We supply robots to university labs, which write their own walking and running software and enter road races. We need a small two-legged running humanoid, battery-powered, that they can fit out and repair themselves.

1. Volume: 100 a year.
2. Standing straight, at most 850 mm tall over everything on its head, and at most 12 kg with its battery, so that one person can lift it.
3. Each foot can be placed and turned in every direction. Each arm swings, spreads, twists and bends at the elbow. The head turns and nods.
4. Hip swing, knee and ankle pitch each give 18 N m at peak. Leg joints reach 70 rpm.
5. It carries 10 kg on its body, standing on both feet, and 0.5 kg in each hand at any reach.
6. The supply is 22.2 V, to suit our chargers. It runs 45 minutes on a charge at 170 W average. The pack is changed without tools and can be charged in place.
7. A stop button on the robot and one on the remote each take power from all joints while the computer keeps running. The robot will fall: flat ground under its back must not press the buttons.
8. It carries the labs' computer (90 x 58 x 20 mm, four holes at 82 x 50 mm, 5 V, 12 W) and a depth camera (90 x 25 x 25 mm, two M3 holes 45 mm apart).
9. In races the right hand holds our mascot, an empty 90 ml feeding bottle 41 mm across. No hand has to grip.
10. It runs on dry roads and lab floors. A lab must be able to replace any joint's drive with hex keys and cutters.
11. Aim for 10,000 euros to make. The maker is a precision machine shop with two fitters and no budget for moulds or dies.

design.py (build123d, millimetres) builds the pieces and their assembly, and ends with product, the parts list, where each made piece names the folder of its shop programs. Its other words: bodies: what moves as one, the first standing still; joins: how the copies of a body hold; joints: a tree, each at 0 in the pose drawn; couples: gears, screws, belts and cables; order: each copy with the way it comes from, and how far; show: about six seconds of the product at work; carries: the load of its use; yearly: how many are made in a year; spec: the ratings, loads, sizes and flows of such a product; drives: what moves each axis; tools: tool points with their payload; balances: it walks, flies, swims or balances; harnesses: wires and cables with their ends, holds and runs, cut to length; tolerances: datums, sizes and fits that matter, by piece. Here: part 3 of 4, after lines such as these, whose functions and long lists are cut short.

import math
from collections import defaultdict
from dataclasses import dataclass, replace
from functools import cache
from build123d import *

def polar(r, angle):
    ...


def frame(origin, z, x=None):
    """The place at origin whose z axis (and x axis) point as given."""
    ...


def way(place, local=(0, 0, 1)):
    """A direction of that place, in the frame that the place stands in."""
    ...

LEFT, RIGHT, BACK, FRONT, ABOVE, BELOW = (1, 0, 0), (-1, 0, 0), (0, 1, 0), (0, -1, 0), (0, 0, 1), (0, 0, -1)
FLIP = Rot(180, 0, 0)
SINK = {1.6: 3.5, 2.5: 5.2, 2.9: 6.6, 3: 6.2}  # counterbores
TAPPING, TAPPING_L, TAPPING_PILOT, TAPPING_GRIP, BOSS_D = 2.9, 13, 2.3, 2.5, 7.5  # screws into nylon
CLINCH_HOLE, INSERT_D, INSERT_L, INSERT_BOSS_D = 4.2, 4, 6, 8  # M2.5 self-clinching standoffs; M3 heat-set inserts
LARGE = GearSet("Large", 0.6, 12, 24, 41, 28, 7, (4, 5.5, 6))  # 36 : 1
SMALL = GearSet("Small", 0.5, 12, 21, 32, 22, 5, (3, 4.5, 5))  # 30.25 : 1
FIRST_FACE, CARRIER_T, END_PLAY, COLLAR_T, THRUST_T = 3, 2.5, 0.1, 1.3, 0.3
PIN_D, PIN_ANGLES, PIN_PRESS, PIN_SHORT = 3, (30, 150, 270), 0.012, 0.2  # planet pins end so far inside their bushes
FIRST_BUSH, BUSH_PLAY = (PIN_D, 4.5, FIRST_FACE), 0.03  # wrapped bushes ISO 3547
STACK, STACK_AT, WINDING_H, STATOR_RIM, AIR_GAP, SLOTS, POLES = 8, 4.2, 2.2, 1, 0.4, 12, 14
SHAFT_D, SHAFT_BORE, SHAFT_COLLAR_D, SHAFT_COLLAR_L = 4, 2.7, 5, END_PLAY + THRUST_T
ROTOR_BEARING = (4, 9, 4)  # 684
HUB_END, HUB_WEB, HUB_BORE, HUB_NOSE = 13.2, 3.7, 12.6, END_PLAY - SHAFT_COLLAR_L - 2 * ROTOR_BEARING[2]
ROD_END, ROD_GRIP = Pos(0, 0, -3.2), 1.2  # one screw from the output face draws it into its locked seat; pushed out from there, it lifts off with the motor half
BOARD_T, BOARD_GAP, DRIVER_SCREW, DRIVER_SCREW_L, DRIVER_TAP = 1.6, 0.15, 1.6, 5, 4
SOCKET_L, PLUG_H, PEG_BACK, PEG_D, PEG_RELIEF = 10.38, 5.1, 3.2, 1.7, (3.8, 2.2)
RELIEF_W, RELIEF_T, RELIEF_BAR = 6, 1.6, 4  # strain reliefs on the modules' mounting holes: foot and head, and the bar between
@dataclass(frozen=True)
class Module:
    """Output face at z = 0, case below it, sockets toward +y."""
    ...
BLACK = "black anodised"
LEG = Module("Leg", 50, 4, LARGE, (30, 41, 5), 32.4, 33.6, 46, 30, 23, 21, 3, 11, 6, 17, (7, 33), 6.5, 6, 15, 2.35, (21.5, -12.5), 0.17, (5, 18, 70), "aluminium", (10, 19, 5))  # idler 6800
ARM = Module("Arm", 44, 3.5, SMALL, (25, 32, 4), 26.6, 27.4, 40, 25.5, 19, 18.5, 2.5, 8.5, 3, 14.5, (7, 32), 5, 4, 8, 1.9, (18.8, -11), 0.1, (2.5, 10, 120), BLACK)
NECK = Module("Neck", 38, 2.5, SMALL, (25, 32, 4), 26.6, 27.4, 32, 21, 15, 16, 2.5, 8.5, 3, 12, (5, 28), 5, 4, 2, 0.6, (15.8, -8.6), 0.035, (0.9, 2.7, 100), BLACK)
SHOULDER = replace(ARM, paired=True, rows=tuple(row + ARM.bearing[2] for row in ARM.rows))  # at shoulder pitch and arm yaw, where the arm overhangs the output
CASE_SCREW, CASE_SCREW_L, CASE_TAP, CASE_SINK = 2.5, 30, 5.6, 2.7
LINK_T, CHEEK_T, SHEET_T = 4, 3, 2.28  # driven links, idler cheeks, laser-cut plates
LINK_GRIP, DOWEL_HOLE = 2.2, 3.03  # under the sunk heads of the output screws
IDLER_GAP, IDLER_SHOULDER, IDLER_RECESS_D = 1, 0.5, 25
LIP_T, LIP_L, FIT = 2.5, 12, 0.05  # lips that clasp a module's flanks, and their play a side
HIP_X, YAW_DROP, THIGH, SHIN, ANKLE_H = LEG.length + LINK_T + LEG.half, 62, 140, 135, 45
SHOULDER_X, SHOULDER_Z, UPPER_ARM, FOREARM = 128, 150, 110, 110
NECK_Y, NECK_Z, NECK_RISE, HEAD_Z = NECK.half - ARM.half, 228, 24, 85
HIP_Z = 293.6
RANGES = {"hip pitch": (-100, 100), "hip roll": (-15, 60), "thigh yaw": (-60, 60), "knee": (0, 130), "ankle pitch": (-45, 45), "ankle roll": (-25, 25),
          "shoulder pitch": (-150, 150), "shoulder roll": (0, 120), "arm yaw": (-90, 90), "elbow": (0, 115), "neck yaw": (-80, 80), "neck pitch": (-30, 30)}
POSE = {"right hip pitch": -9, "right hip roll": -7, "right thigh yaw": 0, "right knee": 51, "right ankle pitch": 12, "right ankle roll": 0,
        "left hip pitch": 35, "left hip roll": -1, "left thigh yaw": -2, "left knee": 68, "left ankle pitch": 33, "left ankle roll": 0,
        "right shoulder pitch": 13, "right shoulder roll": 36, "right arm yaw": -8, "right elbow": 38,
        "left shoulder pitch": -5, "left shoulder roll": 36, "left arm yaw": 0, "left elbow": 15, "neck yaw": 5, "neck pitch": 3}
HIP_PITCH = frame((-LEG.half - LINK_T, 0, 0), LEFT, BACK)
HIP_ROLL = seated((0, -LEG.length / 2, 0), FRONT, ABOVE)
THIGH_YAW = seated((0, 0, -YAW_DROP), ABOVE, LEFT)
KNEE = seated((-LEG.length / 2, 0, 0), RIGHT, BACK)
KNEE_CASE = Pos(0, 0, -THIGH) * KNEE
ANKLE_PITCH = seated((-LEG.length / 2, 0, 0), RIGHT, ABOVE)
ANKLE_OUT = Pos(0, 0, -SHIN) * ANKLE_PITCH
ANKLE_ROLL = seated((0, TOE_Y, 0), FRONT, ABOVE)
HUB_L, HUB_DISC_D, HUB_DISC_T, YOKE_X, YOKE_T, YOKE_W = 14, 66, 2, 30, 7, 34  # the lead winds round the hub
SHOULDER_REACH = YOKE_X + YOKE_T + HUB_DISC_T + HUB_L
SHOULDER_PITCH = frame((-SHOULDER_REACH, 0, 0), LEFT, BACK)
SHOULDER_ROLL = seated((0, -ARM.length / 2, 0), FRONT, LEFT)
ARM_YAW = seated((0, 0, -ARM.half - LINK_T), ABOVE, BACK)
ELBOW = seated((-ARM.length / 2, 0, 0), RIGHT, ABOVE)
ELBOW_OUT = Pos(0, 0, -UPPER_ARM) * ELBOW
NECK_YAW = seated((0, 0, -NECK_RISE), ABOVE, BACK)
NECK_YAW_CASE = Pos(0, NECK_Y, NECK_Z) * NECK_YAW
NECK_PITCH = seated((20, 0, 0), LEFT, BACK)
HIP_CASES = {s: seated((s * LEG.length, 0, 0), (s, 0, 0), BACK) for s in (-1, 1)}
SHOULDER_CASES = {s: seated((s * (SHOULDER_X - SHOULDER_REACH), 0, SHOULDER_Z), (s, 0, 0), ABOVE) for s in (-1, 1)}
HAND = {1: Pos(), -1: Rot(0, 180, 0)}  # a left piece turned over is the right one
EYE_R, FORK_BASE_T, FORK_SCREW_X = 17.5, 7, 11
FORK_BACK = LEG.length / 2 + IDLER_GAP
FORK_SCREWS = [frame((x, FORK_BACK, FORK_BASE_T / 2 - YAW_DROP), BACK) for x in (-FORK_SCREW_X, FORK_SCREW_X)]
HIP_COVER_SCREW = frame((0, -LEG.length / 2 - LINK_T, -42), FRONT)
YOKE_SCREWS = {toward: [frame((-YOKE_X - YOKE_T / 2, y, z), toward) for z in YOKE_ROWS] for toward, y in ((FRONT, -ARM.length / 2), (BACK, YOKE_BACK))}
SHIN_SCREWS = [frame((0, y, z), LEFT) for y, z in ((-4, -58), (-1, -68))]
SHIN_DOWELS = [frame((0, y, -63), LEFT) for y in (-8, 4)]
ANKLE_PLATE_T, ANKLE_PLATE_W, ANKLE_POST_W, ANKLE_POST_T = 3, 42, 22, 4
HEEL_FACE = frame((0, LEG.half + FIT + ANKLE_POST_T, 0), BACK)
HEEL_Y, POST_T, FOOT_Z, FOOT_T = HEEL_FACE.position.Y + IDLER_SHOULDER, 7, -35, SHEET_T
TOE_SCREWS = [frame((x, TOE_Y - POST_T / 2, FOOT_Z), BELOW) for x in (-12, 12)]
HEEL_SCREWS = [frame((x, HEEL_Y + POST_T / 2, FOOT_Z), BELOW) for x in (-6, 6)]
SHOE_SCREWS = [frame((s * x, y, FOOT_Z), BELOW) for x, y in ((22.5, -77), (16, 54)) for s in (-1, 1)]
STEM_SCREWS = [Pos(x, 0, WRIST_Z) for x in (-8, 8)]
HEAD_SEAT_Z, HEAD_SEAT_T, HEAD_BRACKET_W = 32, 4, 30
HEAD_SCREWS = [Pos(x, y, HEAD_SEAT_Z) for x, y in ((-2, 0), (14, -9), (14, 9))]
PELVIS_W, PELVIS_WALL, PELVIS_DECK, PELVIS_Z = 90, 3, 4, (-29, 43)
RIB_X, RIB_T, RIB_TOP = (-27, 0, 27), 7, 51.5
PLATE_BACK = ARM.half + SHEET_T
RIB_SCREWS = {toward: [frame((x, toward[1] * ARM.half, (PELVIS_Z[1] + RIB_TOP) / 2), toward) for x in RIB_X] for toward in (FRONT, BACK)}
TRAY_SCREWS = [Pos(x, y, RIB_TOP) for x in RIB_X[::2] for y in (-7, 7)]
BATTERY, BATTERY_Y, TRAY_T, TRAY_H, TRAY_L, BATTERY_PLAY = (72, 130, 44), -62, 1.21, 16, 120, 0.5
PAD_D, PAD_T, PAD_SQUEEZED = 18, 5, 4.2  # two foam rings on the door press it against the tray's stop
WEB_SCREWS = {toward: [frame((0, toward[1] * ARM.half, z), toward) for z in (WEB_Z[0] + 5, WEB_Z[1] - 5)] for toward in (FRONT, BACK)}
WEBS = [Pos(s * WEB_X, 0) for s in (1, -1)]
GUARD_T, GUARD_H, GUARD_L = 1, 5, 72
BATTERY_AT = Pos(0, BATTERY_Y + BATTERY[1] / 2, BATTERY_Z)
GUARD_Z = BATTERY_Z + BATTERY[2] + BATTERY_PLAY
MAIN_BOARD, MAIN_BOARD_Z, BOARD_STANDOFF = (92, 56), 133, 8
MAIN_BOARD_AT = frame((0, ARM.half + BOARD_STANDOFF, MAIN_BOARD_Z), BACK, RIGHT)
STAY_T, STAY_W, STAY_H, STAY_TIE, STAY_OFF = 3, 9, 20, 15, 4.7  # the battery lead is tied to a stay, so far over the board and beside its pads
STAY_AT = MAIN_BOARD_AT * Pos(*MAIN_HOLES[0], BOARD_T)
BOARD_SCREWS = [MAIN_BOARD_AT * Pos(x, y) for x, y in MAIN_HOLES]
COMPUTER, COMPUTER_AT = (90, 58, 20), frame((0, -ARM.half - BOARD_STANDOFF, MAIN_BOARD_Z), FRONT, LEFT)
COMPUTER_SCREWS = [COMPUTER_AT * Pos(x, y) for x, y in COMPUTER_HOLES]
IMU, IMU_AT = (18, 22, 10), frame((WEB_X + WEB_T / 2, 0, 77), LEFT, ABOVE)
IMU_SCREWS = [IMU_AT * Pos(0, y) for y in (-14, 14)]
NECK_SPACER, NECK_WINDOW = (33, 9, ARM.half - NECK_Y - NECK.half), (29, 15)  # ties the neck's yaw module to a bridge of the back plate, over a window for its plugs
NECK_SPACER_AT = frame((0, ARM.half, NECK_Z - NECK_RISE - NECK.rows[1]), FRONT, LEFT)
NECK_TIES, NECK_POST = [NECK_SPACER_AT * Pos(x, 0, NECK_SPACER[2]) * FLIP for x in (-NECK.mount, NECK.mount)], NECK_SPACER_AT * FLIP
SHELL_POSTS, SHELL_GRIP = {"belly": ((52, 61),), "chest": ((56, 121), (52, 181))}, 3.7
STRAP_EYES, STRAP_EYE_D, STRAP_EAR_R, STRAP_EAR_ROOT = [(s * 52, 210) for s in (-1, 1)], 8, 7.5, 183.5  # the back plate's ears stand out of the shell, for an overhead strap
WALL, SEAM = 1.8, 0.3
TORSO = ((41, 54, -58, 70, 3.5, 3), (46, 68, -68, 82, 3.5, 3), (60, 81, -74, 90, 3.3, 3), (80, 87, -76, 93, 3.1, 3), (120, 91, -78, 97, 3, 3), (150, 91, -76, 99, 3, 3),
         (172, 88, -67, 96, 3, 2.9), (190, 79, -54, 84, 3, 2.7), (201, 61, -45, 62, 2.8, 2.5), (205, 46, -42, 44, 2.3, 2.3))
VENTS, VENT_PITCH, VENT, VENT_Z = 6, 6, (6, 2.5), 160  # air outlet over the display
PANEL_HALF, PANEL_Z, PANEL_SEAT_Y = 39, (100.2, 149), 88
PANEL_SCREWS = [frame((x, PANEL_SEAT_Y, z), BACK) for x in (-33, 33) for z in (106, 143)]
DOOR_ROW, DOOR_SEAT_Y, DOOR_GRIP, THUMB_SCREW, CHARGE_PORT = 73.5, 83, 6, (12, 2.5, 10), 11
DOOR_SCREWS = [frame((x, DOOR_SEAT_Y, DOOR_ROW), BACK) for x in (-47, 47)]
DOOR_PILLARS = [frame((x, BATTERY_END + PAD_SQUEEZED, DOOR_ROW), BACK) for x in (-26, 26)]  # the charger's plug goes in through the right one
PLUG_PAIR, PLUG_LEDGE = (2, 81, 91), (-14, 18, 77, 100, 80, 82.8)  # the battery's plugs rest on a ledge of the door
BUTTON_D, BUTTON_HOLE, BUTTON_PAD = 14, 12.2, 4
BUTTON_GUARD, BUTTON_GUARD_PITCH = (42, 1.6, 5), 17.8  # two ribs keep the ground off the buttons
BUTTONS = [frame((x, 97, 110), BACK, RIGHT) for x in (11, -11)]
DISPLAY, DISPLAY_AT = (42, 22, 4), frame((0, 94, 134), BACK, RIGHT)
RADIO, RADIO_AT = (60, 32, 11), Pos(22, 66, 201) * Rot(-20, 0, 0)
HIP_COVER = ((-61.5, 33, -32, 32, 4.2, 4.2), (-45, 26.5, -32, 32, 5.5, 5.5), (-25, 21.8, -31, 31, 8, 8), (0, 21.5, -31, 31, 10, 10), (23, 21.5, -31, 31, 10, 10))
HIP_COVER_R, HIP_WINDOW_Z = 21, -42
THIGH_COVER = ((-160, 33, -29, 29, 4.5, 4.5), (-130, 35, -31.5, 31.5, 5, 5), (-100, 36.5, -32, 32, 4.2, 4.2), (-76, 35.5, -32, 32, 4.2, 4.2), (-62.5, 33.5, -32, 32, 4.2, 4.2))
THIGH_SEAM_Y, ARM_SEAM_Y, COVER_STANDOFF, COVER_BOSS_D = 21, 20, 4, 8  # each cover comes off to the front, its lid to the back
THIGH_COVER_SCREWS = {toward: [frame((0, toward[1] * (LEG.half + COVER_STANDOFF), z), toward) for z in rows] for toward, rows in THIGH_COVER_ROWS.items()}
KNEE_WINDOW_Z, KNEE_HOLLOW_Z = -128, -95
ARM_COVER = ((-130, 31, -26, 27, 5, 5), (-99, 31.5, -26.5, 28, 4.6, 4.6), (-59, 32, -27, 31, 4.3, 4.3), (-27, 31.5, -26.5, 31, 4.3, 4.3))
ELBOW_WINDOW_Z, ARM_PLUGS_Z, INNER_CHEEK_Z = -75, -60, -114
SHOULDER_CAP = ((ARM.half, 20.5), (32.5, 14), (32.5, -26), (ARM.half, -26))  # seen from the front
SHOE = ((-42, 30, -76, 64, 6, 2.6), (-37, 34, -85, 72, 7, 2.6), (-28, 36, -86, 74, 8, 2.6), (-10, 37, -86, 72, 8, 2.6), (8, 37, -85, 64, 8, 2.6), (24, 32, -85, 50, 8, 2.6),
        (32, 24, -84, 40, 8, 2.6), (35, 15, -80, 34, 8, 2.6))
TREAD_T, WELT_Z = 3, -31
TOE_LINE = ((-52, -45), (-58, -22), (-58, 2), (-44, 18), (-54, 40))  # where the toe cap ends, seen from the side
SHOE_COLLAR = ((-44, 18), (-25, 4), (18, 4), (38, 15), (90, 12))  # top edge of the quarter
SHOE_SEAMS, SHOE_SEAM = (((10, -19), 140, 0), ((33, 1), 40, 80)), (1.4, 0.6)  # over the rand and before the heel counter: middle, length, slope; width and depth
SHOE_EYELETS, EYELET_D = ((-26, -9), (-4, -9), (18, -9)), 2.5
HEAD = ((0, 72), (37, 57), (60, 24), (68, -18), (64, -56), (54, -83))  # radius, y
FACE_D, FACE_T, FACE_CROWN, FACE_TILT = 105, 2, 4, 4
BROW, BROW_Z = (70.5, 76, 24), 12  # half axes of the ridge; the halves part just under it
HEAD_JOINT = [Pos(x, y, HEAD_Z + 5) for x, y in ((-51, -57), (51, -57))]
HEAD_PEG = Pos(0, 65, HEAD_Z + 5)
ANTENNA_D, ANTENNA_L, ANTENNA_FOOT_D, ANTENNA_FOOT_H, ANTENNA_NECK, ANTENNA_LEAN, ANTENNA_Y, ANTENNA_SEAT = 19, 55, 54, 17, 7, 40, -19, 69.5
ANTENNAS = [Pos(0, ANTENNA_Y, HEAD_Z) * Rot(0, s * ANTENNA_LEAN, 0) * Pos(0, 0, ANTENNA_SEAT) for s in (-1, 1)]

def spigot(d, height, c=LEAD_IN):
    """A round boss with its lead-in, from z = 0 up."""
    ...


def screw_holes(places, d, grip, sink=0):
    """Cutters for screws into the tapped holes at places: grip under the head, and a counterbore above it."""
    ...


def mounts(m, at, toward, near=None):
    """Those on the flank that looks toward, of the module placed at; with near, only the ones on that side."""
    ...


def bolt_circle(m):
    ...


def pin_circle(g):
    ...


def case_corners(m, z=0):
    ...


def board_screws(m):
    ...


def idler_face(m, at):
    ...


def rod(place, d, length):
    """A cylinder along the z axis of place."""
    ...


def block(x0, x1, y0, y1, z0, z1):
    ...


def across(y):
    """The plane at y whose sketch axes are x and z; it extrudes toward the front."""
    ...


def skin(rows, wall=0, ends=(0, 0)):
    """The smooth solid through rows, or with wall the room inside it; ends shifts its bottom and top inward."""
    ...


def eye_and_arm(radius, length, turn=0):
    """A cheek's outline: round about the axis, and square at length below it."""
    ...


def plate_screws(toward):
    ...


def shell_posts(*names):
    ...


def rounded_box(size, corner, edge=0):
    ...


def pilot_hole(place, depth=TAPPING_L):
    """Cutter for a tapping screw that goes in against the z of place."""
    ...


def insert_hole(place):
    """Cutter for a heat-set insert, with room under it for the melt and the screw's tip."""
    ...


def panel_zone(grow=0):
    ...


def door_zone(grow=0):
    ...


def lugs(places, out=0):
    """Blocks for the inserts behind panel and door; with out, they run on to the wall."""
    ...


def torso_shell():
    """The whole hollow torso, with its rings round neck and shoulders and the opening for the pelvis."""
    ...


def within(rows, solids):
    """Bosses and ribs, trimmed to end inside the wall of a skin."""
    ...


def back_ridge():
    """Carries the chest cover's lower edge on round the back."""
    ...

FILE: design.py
def make_back_shell():
    wells = [frame((x, PLATE_BACK, z), BACK) for x, z in shell_posts()]
    with BuildPart() as shell:
        add(torso_shell())
        add(block(-120, 120, -120, SEAM / 2, 0, 250), mode=Mode.SUBTRACT)
        add(back_ridge())
        add(within(TORSO, [rod(p, SINK[TAPPING] + 2.6, 90) for p in wells]))
        add(within(TORSO, lugs(PANEL_SCREWS + DOOR_SCREWS, 15)))
        add([panel_zone(SEAM), door_zone(SEAM)], mode=Mode.SUBTRACT)
        add(lugs(PANEL_SCREWS + DOOR_SCREWS))
        add(RADIO_AT * FLIP * rounded_box((RADIO[0] - 8, RADIO[1] - 8, 9), 4) - skin(TORSO, WALL / 2, (WALL / 2, WALL / 2)))
        add([*screw_holes(wells, 3, SHELL_GRIP, 90), *map(insert_hole, PANEL_SCREWS + DOOR_SCREWS), rod(RADIO_AT * FLIP, 13, 12)], mode=Mode.SUBTRACT)
        add([block(x - STRAP_EAR_R - 1, x + STRAP_EAR_R + 1, 0, PLATE_BACK + 1, 190, 230) for x, _ in STRAP_EYES], mode=Mode.SUBTRACT)  # slots for the back plate's ears, open to the seam
        with BuildSketch(Plane.XY.offset(35)):
            with Locations((0, 36)):
                RectangleRounded(64, 28, 8)  # for the legs' leads
        extrude(amount=12, mode=Mode.SUBTRACT)
        with BuildSketch(across(PANEL_SEAT_Y)):
            with Locations((0, VENT_Z)), GridLocations(VENT_PITCH, 0, VENTS, 1):
                SlotOverall(*VENT, rotation=90)
        extrude(amount=-20, mode=Mode.SUBTRACT)
    return shell.part


def make_rear_panel():
    """Carries display and buttons."""
    _, y, z = BUTTONS[0].position
    length, width, height = BUTTON_GUARD
    with BuildPart() as panel:
        add(torso_shell())
        add(panel_zone(), mode=Mode.INTERSECT)
        add(within(TORSO, [rod(p, SINK[TAPPING] + 2.6, 15) for p in PANEL_SCREWS]))
        add([DISPLAY_AT * Pos(0, 0, -1.5) * rounded_box((DISPLAY[0] + 4, DISPLAY[1] + 4, 6.5), 3), *(rod(p * FLIP, 19, BUTTON_PAD) for p in BUTTONS)])
        add([frame((0, y - 2, z + s * BUTTON_GUARD_PITCH / 2), BACK, RIGHT) * rounded_box((length, width, height + 2), 0.6) for s in (-1, 1)])
        add([DISPLAY_AT * rounded_box((DISPLAY[0] + 0.6, DISPLAY[1] + 0.6, 10), 1), DISPLAY_AT * FLIP * rounded_box((24, 12, 5), 2)], mode=Mode.SUBTRACT)
        add([*(rod(p * FLIP, BUTTON_HOLE, 10) for p in BUTTONS), *(rod(p, 16, 3) for p in BUTTONS), *screw_holes(PANEL_SCREWS, 3, 2.5, 15)], mode=Mode.SUBTRACT)
    return panel.part


def make_battery_door():
    """No wire hangs on it. Its two pillars keep the pack in the tray, and ribs lead their load to the thumb screws."""
    ribs = [block(*sorted((a.position.X, b.position.X)), DOOR_SEAT_Y, 100, DOOR_ROW - 3, DOOR_ROW + 3) for a, b in zip(DOOR_PILLARS, DOOR_SCREWS)]
    with BuildPart() as door:
        add(torso_shell())
        add(door_zone(), mode=Mode.INTERSECT)
        add(within(TORSO, [*(rod(p, PAD_D, 30) for p in DOOR_PILLARS), *ribs, block(*PLUG_LEDGE), block(-20, 20, 86, 100, DOOR_ROW - 6, DOOR_ROW + 6)]))
        add([rod(p, THUMB_SCREW[0] - 1, DOOR_GRIP) for p in DOOR_SCREWS])
        add([*screw_holes(DOOR_SCREWS, 3, DOOR_GRIP), *(rod(p * Pos(0, 0, DOOR_GRIP), THUMB_SCREW[0] + 1, 3) for p in DOOR_SCREWS), *lugs(DOOR_SCREWS)], mode=Mode.SUBTRACT)
        add([rod(p, CHARGE_PORT, depth) for p, depth in zip(DOOR_PILLARS, (30, 16))], mode=Mode.SUBTRACT)
        add(frame((0, 88, DOOR_ROW), BACK, RIGHT) * rounded_box((32, 8, 10), 3), mode=Mode.SUBTRACT)  # finger pull
    return door.part


# ---------------------------------------------------------------- limb covers
def make_hip_cover():
    """The top of the thigh's cover, one before and one behind the hip fork; the seam under it lets the thigh turn."""
    face = -LEG.length / 2 - LINK_T
    with BuildPart() as cover:
        add(skin(HIP_COVER))
        add(skin(HIP_COVER, WALL, (-1, -1)) & block(-50, 50, face, 50, -70, -16), mode=Mode.SUBTRACT)
        with BuildSketch(across(-SEAM / 2)):
            Circle(HIP_COVER_R)
            Polygon((-50, -70), (50, -70), (HIP_COVER_R + 8, -30), (HIP_COVER_R - 0.4, 4), (0.4 - HIP_COVER_R, 4), (-HIP_COVER_R - 8, -30), align=None)
        extrude(amount=50, mode=Mode.INTERSECT)
        with BuildSketch(Plane.YZ):
            with Locations((0, HIP_WINDOW_Z)):
                RectangleRounded(2 * FORK_BACK, 90, 5, align=(Align.CENTER, Align.MIN))  # the roll module shows here
        extrude(amount=50, both=True, mode=Mode.SUBTRACT)
        with BuildSketch(across(face)):
            add(eye_and_arm(EYE_R + 0.25, 70))
        extrude(amount=-10, mode=Mode.SUBTRACT)
        add([rod(Rot(0, 0, 180) * p, 6.6, CHEEK_T + 2) for p in FORK_SCREWS] + screw_holes([HIP_COVER_SCREW], 2.5, 3, 5), mode=Mode.SUBTRACT)
    return cover.part

@cache
def thigh_sleeve():
    """Cover and lid in one, with two cheeks; the knee module shows between them."""
    bottom = THIGH_COVER[0][0]
    rests = [frame((x, toward[1] * (LEG.half + SHEET_T), -82), toward) for toward in (FRONT, BACK) for x in (-15, 15)]
    with BuildPart() as sleeve:
        add(skin(THIGH_COVER))
        add(skin(THIGH_COVER, WALL, (-1, -1)), mode=Mode.SUBTRACT)
        add(within(THIGH_COVER, [rod(p, COVER_BOSS_D, 8) for p in THIGH_COVER_SCREWS[FRONT] + THIGH_COVER_SCREWS[BACK] + rests]))
        with BuildSketch(Plane.YZ) as side:
            Polygon((-40, -50), (-40, KNEE_WINDOW_Z), (-27, KNEE_WINDOW_Z), (-20, bottom + 1), (17, bottom + 1), (THIGH_SEAM_Y, -116), (28, KNEE_HOLLOW_Z), (40, KNEE_HOLLOW_Z), (40, -50), align=None)
            fillet(side.vertices().group_by(Axis.Y)[0], 7)
        extrude(amount=50, both=True, mode=Mode.INTERSECT)
        add(block(-LEG.half, LEG.half, -50, 0, bottom, KNEE_WINDOW_Z), mode=Mode.SUBTRACT)
        add(screw_holes(THIGH_COVER_SCREWS[FRONT] + THIGH_COVER_SCREWS[BACK], 2.5, 1.6, 5), mode=Mode.SUBTRACT)
    return sleeve.part


def make_thigh_cover():
    with BuildPart() as cover:
        add(thigh_sleeve())
        add(block(-50, 50, THIGH_SEAM_Y - SEAM, 50, -170, 0), mode=Mode.SUBTRACT)
    return cover.part


def make_thigh_lid():
    with BuildPart() as lid:
        add(thigh_sleeve())
        add(block(-50, 50, THIGH_SEAM_Y, 50, KNEE_HOLLOW_Z - 12, 0), mode=Mode.INTERSECT)
    return lid.part


def arm_cover_screws(toward):
    """The cover takes the lower two holes of the yaw module's front, the lid the upper two of its back."""
    holes = sorted(mounts(SHOULDER, ARM_YAW, toward), key=lambda p: p.position.Z)
    return holes[:2] if toward == FRONT else holes[2:]


@cache
def arm_sleeve():
    """Cover and lid in one; its cheeks run down beside the elbow module."""
    bottom = ARM_COVER[0][0]
    with BuildPart() as sleeve:
        add(skin(ARM_COVER))
        add(skin(ARM_COVER, WALL, (-1, -1)), mode=Mode.SUBTRACT)
        add(within(ARM_COVER, [rod(p, COVER_BOSS_D, 12) for p in mounts(SHOULDER, ARM_YAW, FRONT) + arm_cover_screws(BACK)]))
        with BuildSketch(Plane.YZ) as side:
            half = ((17, bottom + 1), (ARM_SEAM_Y, ELBOW_WINDOW_Z), (40, ELBOW_WINDOW_Z), (40, 0))
            Polygon(*half, *[(-y, z) for y, z in half[::-1]], align=None)
            fillet(side.vertices().group_by(Axis.Y)[0], 14)
            fillet(side.vertices().sort_by_distance((-ARM_SEAM_Y, ELBOW_WINDOW_Z, 0))[0], 4)
        extrude(amount=50, both=True, mode=Mode.INTERSECT)
        with BuildSketch(across(0)):
            with Locations((0, ARM_PLUGS_Z)):
                RectangleRounded(37, 40, 6, align=(Align.CENTER, Align.MAX))  # notch for the yaw module's plugs
        extrude(amount=-50, mode=Mode.SUBTRACT)
        add(screw_holes(arm_cover_screws(FRONT), 2.5, 3, 10) + screw_holes(arm_cover_screws(BACK), 2.5, 4, 10), mode=Mode.SUBTRACT)
    return sleeve.part


def make_arm_cover(hand):
    """The cheek toward the body is shorter, so that the hanging arm passes the hip."""
    with BuildPart() as cover:
        add(arm_sleeve())
        add(block(-50, 50, ARM_SEAM_Y - SEAM, 50, -140, 0), mode=Mode.SUBTRACT)
        with BuildSketch(Plane.YZ):
            with Locations((0, INNER_CHEEK_Z)):
                Rectangle(60, 2 * (INNER_CHEEK_Z - ARM_COVER[0][0]))
                RectangleRounded(38, 60, 14, align=(Align.CENTER, Align.MIN), mode=Mode.SUBTRACT)
        extrude(amount=-hand * 50, mode=Mode.SUBTRACT)
    return cover.part


def make_arm_lid():
    with BuildPart() as lid:
        add(arm_sleeve())
        add(block(-50, 50, ARM_SEAM_Y, 50, ELBOW_WINDOW_Z, 0), mode=Mode.INTERSECT)
    return lid.part


def shoulder_cap_screws(hand):
    return mounts(ARM, HAND[hand] * SHOULDER_ROLL, (hand, 0, 0), ABOVE)


def make_shoulder_cap(hand):
    """Carries the arm cover's line up over the roll module, whose plugs lie sunk in its rear edge."""
    (x0, top), (x1, brow), (_, low), _ = SHOULDER_CAP
    room = ((x0, top - WALL - 0.3), (x1 - WALL, brow - 1), (x1 - WALL, low), (x0, low))
    with BuildPart() as cap:
        for outline, front, mode in ((SHOULDER_CAP, 0, Mode.ADD), (room, WALL, Mode.SUBTRACT)):
            with BuildSketch(across(ARM.length / 2)) as profile:
                Polygon(*[(hand * x, z) for x, z in outline[::-hand]], align=None)
                fillet(profile.vertices().sort_by(Axis.Y)[2], 7 - front)
            extrude(amount=ARM.length - front, dir=FRONT, mode=mode)
        with BuildSketch(Plane.YZ):
            with Locations((ARM.length / 2, 0)):
                RectangleRounded(18, ARM.window, 3)  # notch for the leads
        extrude(amount=hand * 50, mode=Mode.SUBTRACT)
        with BuildSketch(Plane.YZ.offset(hand * x1)):
            with Locations((ARM.length / 2, 0)):
                Rectangle(20, 8)  # both leads are tied to this tongue
            with Locations((ARM.length / 2 + 9, 0)):
                RectangleRounded(2, 10, 0.8)
        extrude(amount=-hand * WALL)
        add([rod(p, COVER_BOSS_D - 0.5, 2.5) for p in shoulder_cap_screws(hand)])
        add(screw_holes(shoulder_cap_screws(hand), 2.5, 2.5, 10), mode=Mode.SUBTRACT)
    return cap.part


# ---------------------------------------------------------------- shoes
@cache
def shoe_shell():
    floor = FOOT_Z - FOOT_T - SHOE[0][0]
    with BuildPart() as shell:
        add(skin(SHOE))
        add(skin(SHOE, WALL, (-1, WALL)) & block(-50, 50, -100, 100, SHOE[0][0] + floor, 50), mode=Mode.SUBTRACT)
    return shell.part


def make_shoe_sole():
    """The tray under the foot plate; four screws from below draw plate, quarter and toe cap onto it."""
    with BuildPart() as sole:
        add(shoe_shell())
        add(block(-50, 50, -100, 100, WELT_Z, 50), mode=Mode.SUBTRACT)
        with BuildSketch(Plane.XY.offset(FOOT_Z - FOOT_T)):
            with Locations((0, -61.8)):
                RectangleRounded(54.6, 40, 4.5)  # seat of the foot plate's toe
        extrude(amount=10, mode=Mode.SUBTRACT)
        add([rod(p, 6.6, 10) for p in TOE_SCREWS + HEEL_SCREWS] + screw_holes(SHOE_SCREWS, TAPPING, FOOT_T + 1.8, 6), mode=Mode.SUBTRACT)
    return sole.part


def make_toe_cap():
    """The tall toe, over the ankle roll module."""
    with BuildPart() as cap:
        with BuildSketch(Plane.YZ):
            Polygon((-100, 40), (-100, -45), *TOE_LINE, align=None)
        extrude(amount=50, both=True)
        add(shoe_shell(), mode=Mode.INTERSECT)
        add(block(-50, 50, -100, 100, -50, WELT_Z), mode=Mode.SUBTRACT)
        add(within(SHOE, [block(x - 4, x + 4, -100, y, WELT_Z, FOOT_Z + 11) for x, y, _ in (p.position for p in SHOE_SCREWS[:2])]))
        add([rod(p * FLIP, BOSS_D - 0.5, 11) for p in SHOE_SCREWS[:2]])
        add([pilot_hole(p, 11) for p in SHOE_SCREWS[:2]], mode=Mode.SUBTRACT)
    return cap.part


def shoe_seams():
    """Cutter for the grooves between the quarter's panels."""
    with BuildPart() as grooves:
        with BuildSketch(Plane.YZ):
            for middle, length, slope in SHOE_SEAMS:
                with Locations(middle):
                    Rectangle(length, SHOE_SEAM[0], rotation=slope)
        extrude(amount=50, both=True)
        add(skin(SHOE, SHOE_SEAM[1], (-1, -1)), mode=Mode.SUBTRACT)
    return grooves.part


def make_shoe_quarter():
    with BuildPart() as quarter:
        with BuildSketch(Plane.YZ) as side:
            Polygon(*[(y + SEAM, z) for y, z in TOE_LINE[3::-1]], (90, -45), *SHOE_COLLAR[:0:-1], align=None)
            fillet([v for v in side.vertices() if -30 < v.X < 50], 15)
            with Locations(*SHOE_EYELETS):
                Circle(EYELET_D / 2, mode=Mode.SUBTRACT)
        extrude(amount=50, both=True)
        add(shoe_shell(), mode=Mode.INTERSECT)
        add(block(-50, 50, -100, 100, -50, WELT_Z), mode=Mode.SUBTRACT)
        y = SHOE_SCREWS[2].position.Y
        add(within(SHOE, [block(-40, 40, y - 1.5, y + 1.5, WELT_Z, FOOT_Z + 11)]))
        add([rod(p * FLIP, BOSS_D, 11) for p in SHOE_SCREWS[2:]])
        add([pilot_hole(p, 11) for p in SHOE_SCREWS[2:]], mode=Mode.SUBTRACT)
        add(shoe_seams(), mode=Mode.SUBTRACT)
    return quarter.part


def make_tread():
    _, half, front, back, *_ = SHOE[0]
    with BuildPart() as tread:
        with BuildSketch() as outline:
            Polygon((-half, front), (half, front), (half, 15), (half - 8, back), (8 - half, back), (-half, 15), align=None)
            for row, radius in ((2, 22), (1, 100), (0, 14)):
                fillet(outline.vertices().group_by(Axis.Y)[row], radius)
            with Locations([(p.position.X, p.position.Y) for p in SHOE_SCREWS]):
                Circle(SINK[TAPPING] / 2, mode=Mode.SUBTRACT)  # the shoe's screws stay in reach
        extrude(amount=TREAD_T)
    return tread.part


# ---------------------------------------------------------------- head
def egg(wall=0):
    """The head without its brow, running on a little past the face."""
    points = [(max(r - wall * min(k / 2, 1), 0), y - wall * max(1 - k / 3, 0)) for k, (r, y) in enumerate(HEAD)]
    points.append((points[-1][0] - 4, points[-1][1] - 7))
    with BuildPart() as head:
        with BuildSketch(Plane((0, 0, HEAD_Z), BELOW, LEFT)):
            with BuildLine():
                Spline(points, tangents=[(1, 0), (-4, -6.5)])
                Polyline(points[-1], (0, points[-1][1]), points[0])
            make_face()
        revolve(axis=Axis((0, 0, HEAD_Z), BACK))
    return head.part


FACE_AT = Pos(0, HEAD[-1][1], HEAD_Z - 1.5) * Rot(90 + FACE_TILT, 0, 0)


@cache
def head_shell():
    with BuildPart() as shell:
        add(egg())
        brow = Solid.make_sphere(1, Plane((0, 0, 0), FRONT, ABOVE)).transform_geometry(Matrix([[BROW[0], 0, 0, 0], [0, BROW[1], 0, -7], [0, 0, BROW[2], HEAD_Z + BROW_Z]]))
        add(brow)
        add([rod(p * FLIP, ANTENNA_FOOT_D - 3, 12) for p in ANTENNAS])
        add(rod(FACE_AT, 140, 30), mode=Mode.SUBTRACT)
        add(egg(WALL) - rod(FACE_AT * Pos(0, 0, -FACE_T - WALL), 140, 30), mode=Mode.SUBTRACT)
        add([rod(FACE_AT * FLIP, FACE_D + 0.5, FACE_T), rod(FACE_AT * FLIP, FACE_D - 10, 8)], mode=Mode.SUBTRACT)  # recess for the face disc
    return shell.part


def make_lower_head():
    """With a pocket from below, in which the neck nods."""
    parting = HEAD_PEG.position.Z
    with BuildPart() as shell:
        add(head_shell())
        add(block(-90, 90, -110, 110, parting, 200), mode=Mode.SUBTRACT)
        add([part & egg(WALL / 2) for part in (rounded_box((57, 64, HEAD_SEAT_Z + 2), 6), *(rod(p * FLIP, BOSS_D, 60) for p in (*HEAD_JOINT, HEAD_PEG)))])
        add([rounded_box((53, 60, HEAD_SEAT_Z), 4), *screw_holes(HEAD_SCREWS, 3, 2), *map(pilot_hole, HEAD_JOINT), rod(HEAD_PEG * FLIP, 4, 6)], mode=Mode.SUBTRACT)
    return shell.part


def make_upper_head():
    inside = [p * FLIP for p in ANTENNAS]
    with BuildPart() as shell:
        add(head_shell())
        add(block(-90, 90, -110, 110, 0, HEAD_PEG.position.Z), mode=Mode.SUBTRACT)
        add([part & egg(WALL / 2) for part in (*(rod(p, SINK[TAPPING] + 2.6, 60) for p in HEAD_JOINT), rod(HEAD_PEG, BOSS_D, 60))])
        add([HEAD_PEG * FLIP * spigot(3.6, 4, 0.6), *(rod(p * Pos(0, 0, 0.5), 12, 3) for p in inside)])
        add(screw_holes(HEAD_JOINT, TAPPING, TAPPING_GRIP, 60) + screw_holes(inside, TAPPING, 4) + [rod(p, ANTENNA_FOOT_D + 1, 5) for p in ANTENNAS], mode=Mode.SUBTRACT)
    return shell.part


def make_face_disc():
    r = FACE_D / 2
    with BuildPart() as disc:
        with BuildSketch(Plane.XZ):
            with BuildLine():
                TangentArc((0, FACE_CROWN), (r, 0), tangent=(1, 0))
                Polyline((r, 0), (r, -FACE_T), (r - 5, -FACE_T))
                TangentArc((0, FACE_CROWN - FACE_T), (r - 5, -FACE_T), tangent=(1, 0))
                Line((0, FACE_CROWN - FACE_T), (0, FACE_CROWN))
            make_face()
        revolve(axis=Axis.Z)
    return disc.part


def make_antenna():
    foot, r, root = ANTENNA_FOOT_D / 2, ANTENNA_D / 2, ANTENNA_FOOT_H + ANTENNA_NECK
    with BuildPart() as antenna:
        with BuildSketch(Plane.XZ) as half:
            Polygon((0, 0), (foot, 0), (foot, 5), (12, 11), (6, ANTENNA_FOOT_H), (6, root - 1), (r + 0.5, root), (r - 0.5, root + ANTENNA_L), (0, root + ANTENNA_L), align=None)
            fillet([v for v in half.vertices() if v.X > 1 and v.Y > 1], 1.8)
        revolve(axis=Axis.Z)
        add(pilot_hole(FLIP), mode=Mode.SUBTRACT)
    return antenna.part


# ---------------------------------------------------------------- the product's lists, filled as the robot is put together
PIECES, PLACES, BODIES, FRAMES, RELIEFS = {}, defaultdict(list), defaultdict(list, torso=[]), {}, {}
JOINS, JOINTS, COUPLES, DRIVES, HARNESSES = [], [], [], [], []
ALUMINIUM, HARD_ALUMINIUM, SHEET_ALUMINIUM, BRASS = "aluminium 6061-T6", "aluminium 7075-T6", "aluminium 5052-H32", "brass C360"
GEAR_STEEL, CASE_STEEL, PIN_STEEL, SHIM_STEEL = "alloy steel 42CrMo4", "case-hardening steel 16MnCr5", "bearing steel 100Cr6", "spring steel"
OUTPUT_BEARINGS = {LARGE: ("crossed roller bearing RAU3005 C0", 21), SMALL: ("ball bearing 6705-2RS C2", 7)}  # name, grams; their press fits take up the small clearance
IDLER_BEARINGS = {LEG: ("Leg idler bearing", "ball bearing 6800-2RS", LEG.idler, 5), ARM: ("Idler bearing", "ball bearing 6700-2RS", ARM.idler, 1.5)}
RED, DARK_RED, FACE_RED, COAL, GREY, PALE = "#c9273f paint", "#7d1a2b paint", "#8f0f26 paint", "#17171c paint", "#3d3d40 paint", "#c9c9cc paint"
RAW = "black plastic"


def xyz(vector):
    return [round(v, 5) for v in vector]


def spot(body, point):
    return xyz((FRAMES[body] * Pos(point)).position)


def heading(body, direction):
    return xyz(way(FRAMES[body], direction).normalized())


def put(piece, body, at, **entry):
    """Places one more copy of a piece in a body's frame, and gives the copy's name."""
    PIECES.setdefault(piece, entry)
    PLACES[piece].append(FRAMES[body] * at)
    BODIES[body].append(f"{piece}-{len(PLACES[piece])}")
    return BODIES[body][-1]


def made(piece, body, at=Pos(), material=ALUMINIUM, finish=BLACK, **more):
    return put(piece, body, at, folder=piece.lower().replace(" ", "_"), material=material, finish=finish, **more)


def bought(piece, body, at, name, material, finish, grams, **more):
    return put(piece, body, at, bought=name, material=material, finish=finish, grams=grams, **more)


def printed(piece, body, colour, at=Pos()):
    return made(piece, body, at, "PA12", colour)


def step(copies, body, direction, travel=30):
    return {"put": copies if isinstance(copies, list) else [copies], "from": heading(body, direction), "travel": travel}


def group(name, first, *steps):
    return {"group": name, "steps": [{"put": [first]}, *steps]}


def screws(body, places, d, length, grip, standard="ISO7380"):
    """The step that drives screws into the holes at places, through so much grip."""
    # The encoder rods' screws and their degreased seats in the flanges get low-strength threadlocker
    # Every other screw into metal gets medium threadlocker; neither is listed as a join
    size = f"{d}x{length}" if standard == "TAPPING" else f"M{d}x{length}"
    piece = {"ISO7380": "Button", "ISO4762": "Cap", "TAPPING": "Tapping"}[standard] + f" screw {size}"
    return step([put(piece, body, place * Pos(0, 0, grip), bought=f"{standard} {size}") for place in places], body, way(places[0]), length + 2)


def tapping_screws(body, places, grip=TAPPING_GRIP, well=2):
    return screws(body, places, TAPPING, TAPPING_L, grip, "TAPPING") | {"travel": TAPPING_L + well}


def output_screws(body, m, out, grip=LINK_GRIP, length=8, standard="ISO7380"):
    return screws(body, [out * p for p in bolt_circle(m)], m.screw, length, grip, standard)


def pressed_in(piece, name, host, body, places, side=BELOW):
    """The step that sets threaded parts into host, from that side of their places."""
    parts = [put(piece, body, place, bought=name) for place in places]
    JOINS.extend([part, host, "press"] for part in parts)
    return step(parts, body, way(places[0], side), 10)


def standoffs(plate, body, tops, length):
    return pressed_in(f"Standoff M2.5x{length}", f"STANDOFF M2.5x{length}", plate, body, [p * Pos(0, 0, -length) for p in tops])


def inserts(shell, places):
    return pressed_in("Insert", f"INSERT M3x{INSERT_L}", shell, "torso", places, ABOVE)


def bearing(piece, name, size, grams, housing, shaft, place):
    """Outer and inner ring on their two bodies; place is in the product's frame."""
    return [bought(f"{piece} {ring} ring", body, FRAMES[body].inverse() * place, f"{name} {size[0]} x {size[1]} x {size[2]}", "bearing steel", "ground steel", round(grams * share, 1))
            for ring, body, share in (("outer", housing, 0.6), ("inner", shaft, 0.4))]


def spinner(name, on, place):
    """A body that turns without end about the z axis of place."""
    FRAMES[name] = place
    JOINTS.append({"name": name, "type": "hinge", "on": on, "moves": name, "at": xyz(place.position), "axis": xyz(way(place))})
    return name


@dataclass
class Built:
    """A joint module as it sits in the robot."""
    m: Module
    body: str
    at: Location
    name: str
    steps: list
    case: str
    cap: str
    board: str


def joint_module(joint, m, case_body, at, out_body, out_at):
    """One module: its case at `at` in one body, its output at `out_at` in the other."""
    g, size, out = m.gears, m.name, FRAMES[out_body] * out_at
    hinge = next(j for j in JOINTS if j["name"] == joint)
    sense = round(way(out).dot(Vector(hinge["axis"]))) * (1 if hinge["moves"] == out_body else -1)
    rotor, carrier = spinner(f"{joint} rotor", case_body, out), spinner(f"{joint} carrier", case_body, out)
    front, rear = way(at), -way(at)
    first_z = m.wall_z + END_PLAY
    carrier_z = first_z + FIRST_FACE + END_PLAY
    second_z = carrier_z + CARRIER_T + END_PLAY
    hub_z = m.wall_z - HUB_END
    steel, hard = dict(material=GEAR_STEEL, finish="steel"), dict(material=CASE_STEEL, finish="steel")

    gear_case = made(f"{m.case_name} gear case", case_body, at, finish=m.finish)
    motor_case = made(f"{size} motor case", case_body, at * Pos(0, 0, -m.nose), finish=m.finish)
    cap = made(f"{size} rear cap", case_body, at * Pos(0, 0, -m.nose), finish=BLACK if m is ARM else "aluminium")
    board = made(f"{size} driver board", case_body, at * m.board_at, "FR4", "green")
    ring_turn = PIN_ANGLES[0] + (g.planet % 2 == 0) * 180 / g.ring
    ring = made(f"{g.name} ring gear", case_body, FRAMES[case_body].inverse() * out * Pos(0, 0, m.wall_z) * Rot(0, 0, ring_turn), **steel)
    main = [bearing(f"{g.name} output bearing", OUTPUT_BEARINGS[g][0], m.bearing, OUTPUT_BEARINGS[g][1], case_body, out_body, out * Pos(0, 0, z)) for z in sorted({m.ring_z, m.ring_z + m.nose}, reverse=True)]
    flange = made(f"{m.output_name} output flange", out_body, out_at, HARD_ALUMINIUM, "aluminium")
    pins = [made(f"{m.output_name} output pin", out_body, out_at * p, PIN_STEEL, "ground steel") for p in pin_circle(g)]
    flange_washer = made(f"{g.name} flange washer", out_body, out_at * Pos(0, 0, m.ring_z - COLLAR_T - THRUST_T), SHIM_STEEL, "steel")
    bulkhead_washer = made(f"{g.name} bulkhead washer", case_body, at * Pos(0, 0, m.wall_z - THRUST_T), SHIM_STEEL, "steel")
    plate = made(f"{g.name} carrier", carrier, Pos(0, 0, carrier_z), **steel)
    sun = made(f"{g.name} second sun", carrier, Pos(0, 0, carrier_z), **hard)
    stubs = [made("Carrier pin", carrier, p * Pos(0, 0, carrier_z), PIN_STEEL, "ground steel") for p in pin_circle(g)]
    shaft = made(f"{g.name} sun shaft", rotor, Pos(0, 0, m.wall_z), **hard)
    hub = made(f"{size} rotor hub", rotor, Pos(0, 0, m.wall_z), HARD_ALUMINIUM, "aluminium")
    small = [bearing("Rotor bearing", "ball bearing 684-2RS", ROTOR_BEARING, 1, case_body, rotor, out * Pos(0, 0, first_z - SHAFT_COLLAR_L - k * ROTOR_BEARING[2])) for k in (2, 1)]
    motor, stack_at = f"frameless torque motor {m.stator_d} x {STACK}, bore {m.magnet_bore}, 24 V, {m.motor_nm} N m, with thermistor", Pos(0, 0, m.wall_z - STACK_AT)
    iron = (m.stator_d ** 2 - m.gap_d ** 2) * STACK * math.pi / 4000  # cm3
    stator = bought(f"{size} stator", case_body, at * stack_at, motor, "laminated silicon steel", "steel", round(5.3 * iron))
    windings = bought(f"{size} windings", case_body, at * stack_at, motor, "copper, potted", "copper", round(2 * iron))
    magnets = bought(f"{size} magnet ring", rotor, stack_at, motor, "steel ring with neodymium magnets", "nickel", round(2 * iron))
    rotor_magnet = bought("Rotor encoder magnet", rotor, Pos(0, 0, hub_z) * FLIP, f"ring magnet 12 x 7 x 1.5, {POLES} poles on its face", "neodymium", "nickel", 0.8)
    rod = made(f"{m.output_name} encoder rod", out_body, out_at, BRASS, "brass")
    rod_magnet = bought("Output encoder magnet", out_body, out_at * Pos(0, 0, hub_z) * FLIP, "diametric ring magnet 4 x 1.5 x 1.5", "neodymium", "nickel", 0.1)

    planets, bushed = {}, {}
    for stage, holder, z, drive, turns in (("first", carrier, first_z, carrier, 1), ("second", out_body, second_z, joint, sense)):
        planets[stage] = []
        piece, face, liner = (f"{g.name} planet", FIRST_FACE, FIRST_BUSH) if stage == "first" else (f"{g.name} second planet", g.face, g.bush)
        for k, angle in enumerate(PIN_ANGLES, 1):
            body = spinner(f"{joint} {stage} planet {k}", holder, out * Pos(*polar(g.orbit, angle), z))
            planets[stage].append(made(piece, body, Rot(0, 0, angle + 180 + 180 / g.planet), **hard))
            bushed[body] = planets[stage][-1], bought("Planet bush" if stage == "first" else f"{piece} bush", body, Pos(0, 0, (face - liner[2]) / 2),
                                                      "wrapped plain bush {} x {} x {}, steel with bronze and PTFE".format(*liner), "steel, bronze and PTFE", "bronze", round(0.014 * liner[1] * liner[2], 2))
            COUPLES.append({"follows": body, "drive": drive, "ratio": -turns * g.ring / g.planet, "between": [planets[stage][-1], ring], "planet": True})
    COUPLES.insert(0, {"follows": carrier, "drive": joint, "ratio": sense * g.stage, "between": [sun, planets["second"][0]], "planet": True})
    COUPLES.append({"follows": rotor, "drive": carrier, "ratio": g.stage, "between": [shaft, planets["first"][0]], "planet": True})
    DRIVES.append({"joint": joint, "by": [windings, magnets], "rated": m.rating[0], "peak": m.rating[1], "speed": 6 * m.rating[2], "brake": False})
    # The ring gear's fit is knurled, the sun's is splined, and the bearings' outer rings also get retaining compound
    pressed = [*((b[0], gear_case) for b in main), *((b[1], flange) for b in main), (ring, gear_case), (sun, plate), (hub, shaft), *((p, flange) for p in pins), *((p, plate) for p in stubs),
               *((b[0], motor_case) for b in small), *((b[1], shaft) for b in small), *((liner, planet) for planet, liner in bushed.values())]
    bonded = [(stator, motor_case), (magnets, hub), (rotor_magnet, hub), (rod_magnet, rod)]
    JOINS.extend([*([*pair, "press"] for pair in pressed), *([*pair, "glue"] for pair in bonded), [windings, board, "solder"]])

    def behind(*copies):
        return [step(c, case_body, rear, 45) for c in copies]

    def before(*copies):
        return [step(c, case_body, front, 25) for c in copies]

    first, second = ([f"@{body}" for body in bushed if stage in body] for stage in planets)
    steps = [*(group(body, planet, *before(liner)) for body, (planet, liner) in bushed.items()),
             group(f"{joint} output", flange, *before(pins), *behind(flange_washer)),
             group(f"{joint} rod", rod, *behind(rod_magnet)),
             group(f"{joint} carrier", plate, *before(sun), *behind(stubs)),
             group(f"{joint} rotor", hub, *before(magnets), *behind(rotor_magnet)),
             group(f"{joint} motor", motor_case, *before(*small, bulkhead_washer, shaft), *behind([stator, windings], f"@{joint} rotor")),
             group(f"{joint} module", gear_case,
                   *behind(*main, f"@{joint} output", ring, second, f"@{joint} carrier", first, f"@{joint} motor", f"@{joint} rod"),
                   screws(out_body, [out_at * ROD_END], DRIVER_SCREW, DRIVER_SCREW_L, ROD_GRIP, "ISO4762"), *behind(board),
                   screws(case_body, [at * m.board_at * p for p in board_screws(m)], DRIVER_SCREW, DRIVER_SCREW_L, BOARD_T, "ISO4762"), *behind(cap),
                   screws(case_body, [at * c * FLIP for c in case_corners(m, -m.length)], CASE_SCREW, CASE_SCREW_L, -CASE_SINK, "ISO4762"))]
    return Built(m, case_body, at, f"@{joint} module", steps, gear_case, cap, board)


def idler(module, cheek_body):
    """The step that presses the idler bearing into a module's rear cap."""
    place = FRAMES[module.body] * idler_face(module.m, module.at) * Pos(0, 0, IDLER_SHOULDER)
    rings = bearing(*IDLER_BEARINGS[module.m], module.body, cheek_body, place)
    JOINS.append([rings[0], module.cap, "press"])
    return step(rings, module.body, -way(module.at), 8)


def axis(name, on, moves, at, direction):
    FRAMES[moves] = FRAMES[on] * Pos(at) * Location((0, 0, 0), direction, POSE[name])
    limits = RANGES[name.removeprefix("left ").removeprefix("right ")]
    JOINTS.append({"name": name, "type": "hinge", "on": on, "moves": moves, "at": spot(moves, (0, 0, 0)), "axis": heading(moves, direction), "range": [v - POSE[name] for v in limits]})


# ---------------------------------------------------------------- axes and their modules
SIDES = {"right": -1, "left": 1}
FRAMES["torso"] = Pos(0, 0, HIP_Z)
axis("neck yaw", "torso", "neck", (0, NECK_Y, NECK_Z), ABOVE)
axis("neck pitch", "neck", "head", (0, 0, 0), LEFT)
SEATS = {"neck yaw": (NECK, "torso", NECK_YAW_CASE, "neck", NECK_YAW), "neck pitch": (NECK, "neck", NECK_PITCH, "head", NECK_PITCH)}
for side, s in SIDES.items():
    hip, fork, thigh, shin, ankle, foot = (f"{side} {name}" for name in ("hip", "hip fork", "thigh", "shin", "ankle", "foot"))
    shoulder, root, arm, forearm = (f"{side} {name}" for name in ("shoulder", "arm root", "upper arm", "forearm"))
    axis(f"{side} hip pitch", "torso", hip, (s * HIP_X, 0, 0), RIGHT)
    axis(f"{side} hip roll", hip, fork, (0, 0, 0), (0, -s, 0))
    axis(f"{side} thigh yaw", fork, thigh, (0, 0, 0), (0, 0, s))
    axis(f"{side} knee", thigh, shin, (0, 0, -THIGH), LEFT)
    axis(f"{side} ankle pitch", shin, ankle, (0, 0, -SHIN), RIGHT)
    axis(f"{side} ankle roll", ankle, foot, (0, 0, 0), (0, -s, 0))
    axis(f"{side} shoulder pitch", "torso", shoulder, (s * SHOULDER_X, 0, SHOULDER_Z), RIGHT)
    axis(f"{side} shoulder roll", shoulder, root, (0, 0, 0), (0, -s, 0))
    axis(f"{side} arm yaw", root, arm, (0, 0, 0), (0, 0, s))
    axis(f"{side} elbow", arm, forearm, (0, 0, -UPPER_ARM), RIGHT)
    SEATS |= {f"{side} hip pitch": (LEG, "torso", HIP_CASES[s], hip, HAND[s] * HIP_PITCH),
              f"{side} hip roll": (LEG, hip, HIP_ROLL, fork, HIP_ROLL),
              f"{side} thigh yaw": (LEG, thigh, THIGH_YAW, fork, THIGH_YAW),
              f"{side} knee": (LEG, thigh, KNEE_CASE, shin, KNEE),
              f"{side} ankle pitch": (LEG, ankle, ANKLE_PITCH, shin, ANKLE_OUT),
              f"{side} ankle roll": (LEG, ankle, ANKLE_ROLL, foot, ANKLE_ROLL),
              f"{side} shoulder pitch": (SHOULDER, "torso", SHOULDER_CASES[s], shoulder, HAND[s] * SHOULDER_PITCH),
              f"{side} shoulder roll": (ARM, root, HAND[s] * SHOULDER_ROLL, shoulder, HAND[s] * SHOULDER_ROLL),
              f"{side} arm yaw": (SHOULDER, arm, ARM_YAW, root, ARM_YAW),
              f"{side} elbow": (ARM, forearm, ELBOW, arm, ELBOW_OUT)}
UNITS = {joint: joint_module(joint, *where) for joint, where in SEATS.items()}

# ---------------------------------------------------------------- order of assembly
def frame_steps():
    """Pelvis, torso plates and the five modules that they hold."""
    t, hips, shoulders = "torso", [UNITS[f"{side} hip pitch"] for side in SIDES], [UNITS[f"{side} shoulder pitch"] for side in SIDES]
    front, back = made("Front plate", t, across(-ARM.half).location), made("Back plate", t, across(PLATE_BACK).location)
    webs = [made("Torso web", t, at) for at in WEBS]
    sensor = bought("Inertial sensor", t, IMU_AT, "six-axis inertial sensor module, UART, 5 V 0.3 W", "aluminium", BLACK, 11)
    liner = printed("Battery liner", t, RAW, Pos(0, 0, RIB_TOP + TRAY_T))
    guards = [bought("Edge guard", t, Pos(0, s * (ARM.half + SHEET_T / 2), GUARD_Z), f"self-adhesive U edge trim, {GUARD_L} long", "PVC", "black plastic", 1) for s in (-1, 1)]
    JOINS.extend([guard, plate, "glue"] for guard, plate in zip(guards, (front, back)))
    steps = [group("front plate", front, standoffs(front, t, COMPUTER_SCREWS, BOARD_STANDOFF), step(guards[0], t, BELOW, 8)),
             group("back plate", back, standoffs(back, t, BOARD_SCREWS, BOARD_STANDOFF), step(guards[1], t, BELOW, 8)),
             group("sensor web", webs[0], step(sensor, t, LEFT), screws(t, IMU_SCREWS, 2.5, 8, 3)), {"put": [made("Pelvis block", t)]}]
    for side, unit in zip(SIDES, hips):
        steps += [step(unit.name, t, BELOW, 70), screws(t, mounts(LEG, unit.at, ABOVE), 3, 8, PELVIS_DECK), screws(t, other_mounts(f"{side} hip pitch", BACK, BELOW), 3, 8, PELVIS_WALL + FIT)]
    steps += [step(made("Battery tray", t, Pos(0, 0, RIB_TOP), SHEET_ALUMINIUM, "aluminium"), t, ABOVE), screws(t, TRAY_SCREWS, 3, 6, TRAY_T),
              step(liner, t, ABOVE), step("@front plate", t, FRONT, 60), screws(t, RIB_SCREWS[FRONT], 3, 8, SHEET_T)]
    for web, at in zip(("@sensor web", webs[1]), WEBS):
        steps += [step(web, t, BACK, 60), screws(t, [at * p for p in WEB_SCREWS[FRONT]], 3, 8, SHEET_T)]
    for unit in (*shoulders, UNITS["neck yaw"]):
        steps += [step(unit.name, t, BACK, 60), screws(t, mounts(unit.m, unit.at, FRONT), 2.5, 6, SHEET_T)]
    JOINS.append([liner, "Battery tray-1", "glue"])
    return steps + [step("@back plate", t, BACK, 60), screws(t, plate_screws(BACK), 3, 8, SHEET_T),
                    screws(t, [hole for unit in shoulders for hole in mounts(SHOULDER, unit.at, BACK)], 2.5, 6, SHEET_T),
                    step(made("Neck spacer", t, NECK_SPACER_AT), t, ABOVE), screws(t, NECK_TIES, 2.5, 12, NECK_SPACER[2] + SHEET_T, "ISO4762")]


def leg_steps(side):
    """Foot and leg are built on the bench, then hung on the hip."""
    hip, fork, thigh, shin, ankle, foot = (f"{side} {name}" for name in ("hip", "hip fork", "thigh", "shin", "ankle", "foot"))
    roll, yaw, knee, pitch, tilt = (UNITS[f"{side} {name}"] for name in ("hip roll", "thigh yaw", "knee", "ankle pitch", "ankle roll"))
    s, hand = SIDES[side], HAND[SIDES[side]]
    heel_post, driven_shin = made("Heel post", foot, finish="aluminium"), made("Driven shin", shin)
    heel_bearing = bearing(*IDLER_BEARINGS[LEG], foot, ankle, FRAMES[foot] * HEEL_FACE * Pos(0, 0, IDLER_SHOULDER))
    front, back = made("Thigh plate", thigh, across(-LEG.half).location, finish="aluminium"), made("Thigh plate", thigh, across(LEG.half + SHEET_T).location)
    dowels = [put("Shin dowel", shin, p * Pos(0, 0, -7), bought=f"ISO2338 {PIN_D}x12") for p in SHIN_DOWELS]
    JOINS.extend([[heel_bearing[0], heel_post, "press"], *([dowel, driven_shin, "press"] for dowel in dowels)])
    return [
        group(f"{side} heel", heel_post, step(heel_bearing, foot, FRONT)),
        group(f"{side} foot", made("Ankle bracket", ankle, finish="aluminium"),
              step(pitch.name, ankle, ABOVE, 60), screws(ankle, mounts(LEG, ANKLE_PITCH, BELOW), 3, 8, ANKLE_PLATE_T), *anchor_steps(f"{side} ankle pitch", ABOVE, BACK, RIGHT),
              step(tilt.name, ankle, ABOVE, 60), screws(ankle, mounts(LEG, ANKLE_ROLL, BELOW), 3, 8, ANKLE_PLATE_T),
              step(made("Toe post", foot, finish="aluminium"), foot, FRONT), output_screws(foot, LEG, ANKLE_ROLL, 4, 10), step(f"@{side} heel", foot, BACK),
              step(made("Foot plate", foot, Pos(0, 0, FOOT_Z - FOOT_T), HARD_ALUMINIUM, "aluminium"), foot, BELOW), screws(foot, TOE_SCREWS + HEEL_SCREWS, 3, 8, FOOT_T)),
        group(f"{side} thigh plate", back, standoffs(back, thigh, THIGH_COVER_SCREWS[BACK], COVER_STANDOFF)),
        group(f"{side} leg", front, standoffs(front, thigh, THIGH_COVER_SCREWS[FRONT], COVER_STANDOFF),
              step(yaw.name, thigh, BACK, 60), screws(thigh, mounts(LEG, THIGH_YAW, FRONT), 3, 8, SHEET_T),
              step(knee.name, thigh, BACK, 60), screws(thigh, mounts(LEG, KNEE_CASE, FRONT), 3, 8, SHEET_T),
              step(f"@{side} thigh plate", thigh, BACK),
              screws(thigh, mounts(LEG, THIGH_YAW, BACK) + other_mounts(f"{side} knee", BACK, BELOW), 3, 8, SHEET_T),
              *anchor_steps(f"{side} knee", BACK, BELOW, RIGHT, SHEET_T), *anchor_steps(f"{side} thigh yaw", LEFT, FRONT, (0, 0.5, 1)),
              step(driven_shin, shin, RIGHT), output_screws(shin, LEG, KNEE, 3.5, 10), step(dowels, shin, LEFT),
              step(f"@{side} foot", shin, LEFT, 70), output_screws(shin, LEG, ANKLE_OUT, 3.5, 10), idler(knee, shin), idler(pitch, shin),
              step(made("Idler shin", shin), shin, LEFT), screws(shin, SHIN_SCREWS, 3, 12, 6, "ISO4762"),
              step(made("Hip fork", fork, finish="aluminium"), fork, ABOVE), output_screws(fork, LEG, THIGH_YAW, FORK_BASE_T, 12)),
        step(made("Hip bracket", hip, hand, finish="aluminium"), hip, way(hand, LEFT)), output_screws(hip, LEG, hand * HIP_PITCH),
        step(roll.name, hip, way(hand, LEFT)),
        *(screws(hip, mounts(LEG, HIP_ROLL, toward, way(hand, RIGHT)), 3, 8, LIP_T + FIT) for toward in (ABOVE, BELOW)),
        *anchor_steps(f"{side} hip roll", BELOW, (s, 0, 0), (-s, -1, 0)),
        step(f"@{side} leg", fork, FRONT, 70), output_screws(fork, LEG, HIP_ROLL), idler(roll, fork),
        step(made("Hip cheek", fork, finish="aluminium"), fork, BACK), screws(fork, FORK_SCREWS, 3, 8, CHEEK_T)]


def arm_steps(side):
    """The arm is built on the bench from the stem up, then hung in the shoulder's fork."""
    shoulder, root, arm, forearm = (f"{side} {name}" for name in ("shoulder", "arm root", "upper arm", "forearm"))
    roll, yaw, elbow = (UNITS[f"{side} {name}"] for name in ("shoulder roll", "arm yaw", "elbow"))
    hand = HAND[SIDES[side]]
    return [
        group(f"{side} arm", made("Forearm plate", forearm, finish="aluminium"),
              step(made(f"{side.capitalize()} stem", forearm), forearm, BELOW), screws(forearm, STEM_SCREWS, 3, 8, 2.5),
              step(elbow.name, forearm, ABOVE), screws(forearm, mounts(ARM, ELBOW, BELOW), 2.5, 8, 4), *anchor_steps(f"{side} elbow", ABOVE, BACK, RIGHT),
              step(made("Driven elbow cheek", arm), arm, RIGHT), output_screws(arm, ARM, ELBOW_OUT),
              step(yaw.name, arm, LEFT, 60), screws(arm, mounts(SHOULDER, ARM_YAW, RIGHT), 2.5, 8, LINK_T), idler(elbow, arm),
              step(made("Idler elbow cheek", arm), arm, LEFT), screws(arm, mounts(SHOULDER, ARM_YAW, LEFT), 2.5, 8, LINK_T),
              step(made("Arm bracket", root), root, ABOVE), output_screws(root, ARM, ARM_YAW),
              step(roll.name, root, ABOVE), *(screws(root, mounts(ARM, SHOULDER_ROLL, toward, BELOW), 2.5, 6, LIP_T + FIT) for toward in (LEFT, RIGHT)),
              step(made("Driven shoulder cheek", shoulder, hand), shoulder, FRONT), output_screws(shoulder, ARM, hand * SHOULDER_ROLL), idler(roll, shoulder)),
        step(made("Shoulder hub", shoulder, hand * SHOULDER_PITCH), shoulder, way(hand, LEFT)),
        output_screws(shoulder, ARM, hand * SHOULDER_PITCH, SHOULDER_REACH - YOKE_X - CASE_SINK, 25, "ISO4762"),
        step(f"@{side} arm", shoulder, FRONT, 60), screws(shoulder, [hand * p for p in YOKE_SCREWS[FRONT]], 3, 10, LINK_T),
        step(made("Idler shoulder cheek", shoulder, hand), shoulder, BACK), screws(shoulder, [hand * p for p in YOKE_SCREWS[BACK]], 3, 8, CHEEK_T)]


def neck_steps():
    return [step(made("Neck fork", "neck"), "neck", ABOVE), output_screws("neck", NECK, NECK_YAW, 3), step(UNITS["neck pitch"].name, "neck", ABOVE, 50),
            *(screws("neck", holes, 2.5, 6, LIP_T + FIT) for holes in (mounts(NECK, NECK_PITCH, FRONT), other_mounts("neck pitch", BACK, BELOW))),
            *anchor_steps("neck pitch", BACK, BELOW, (-1, 0, -0.6), LIP_T + FIT),
            step(made("Head bracket", "head"), "head", LEFT, 40), output_screws("head", NECK, NECK_PITCH)]


def electrics_steps():
    t = "torso"
    return [step(made("Power board", t, MAIN_BOARD_AT, "FR4", "green"), t, BACK, 60), screws(t, BOARD_SCREWS[1:], 2.5, 6, BOARD_T),
            step(printed("Battery lead stay", t, RAW, STAY_AT), t, BACK), screws(t, BOARD_SCREWS[:1], 2.5, 8, BOARD_T + STAY_T),
            step(bought("Computer", t, COMPUTER_AT, "single-board computer RK3588 with heat sink and fan, 5 V 12 W", "aluminium", BLACK, 110), t, FRONT, 60),
            screws(t, COMPUTER_SCREWS, 2.5, 6, BOARD_T),
            step(bought("Battery", t, BATTERY_AT, "lithium-ion polymer battery pack 6S 22.2 V 6 Ah 40 A with its own protection and balancing board, charge socket and pull loop",
                        "lithium-ion cells in a plastic case", "blue plastic", 800), t, BACK, 140)]


def relief_steps(piece, joint, near, place, over):
    """over: the link that lies between the module and the strain relief."""
    unit = UNITS[joint]
    RELIEFS[joint, near] = printed(piece, unit.body, RAW, place * Pos(0, 0, over)), place * Pos(0, 0, over)
    return [step(RELIEFS[joint, near][0], unit.body, way(place), 8), screws(unit.body, [place], unit.m.screw, 6 if not over else 10 if over > PELVIS_WALL else 8, over + RELIEF_T)]


def rear_hole(joint, flank, near):
    """Of the mounting holes next to a module's sockets, the one on that flank and side."""
    unit = UNITS[joint]
    return mounts(unit.m, unit.at, flank, near)[-1].position


def post_steps(joint, flank, near, over=0, own_hole=None):
    m, at, hole = UNITS[joint].m, UNITS[joint].at, own_hole or rear_hole(joint, flank, near)
    plug = (at * Pos(0, m.half, m.board_z - PLUG_H)).position + Vector(near) * m.socket_x
    return relief_steps("Lead post", joint, near, frame(hole, flank, plug - hole), over)


def anchor_steps(joint, flank, near, pointing, over=0):
    return relief_steps("Lead anchor", joint, None, frame(rear_hole(joint, flank, near), flank, pointing), over)
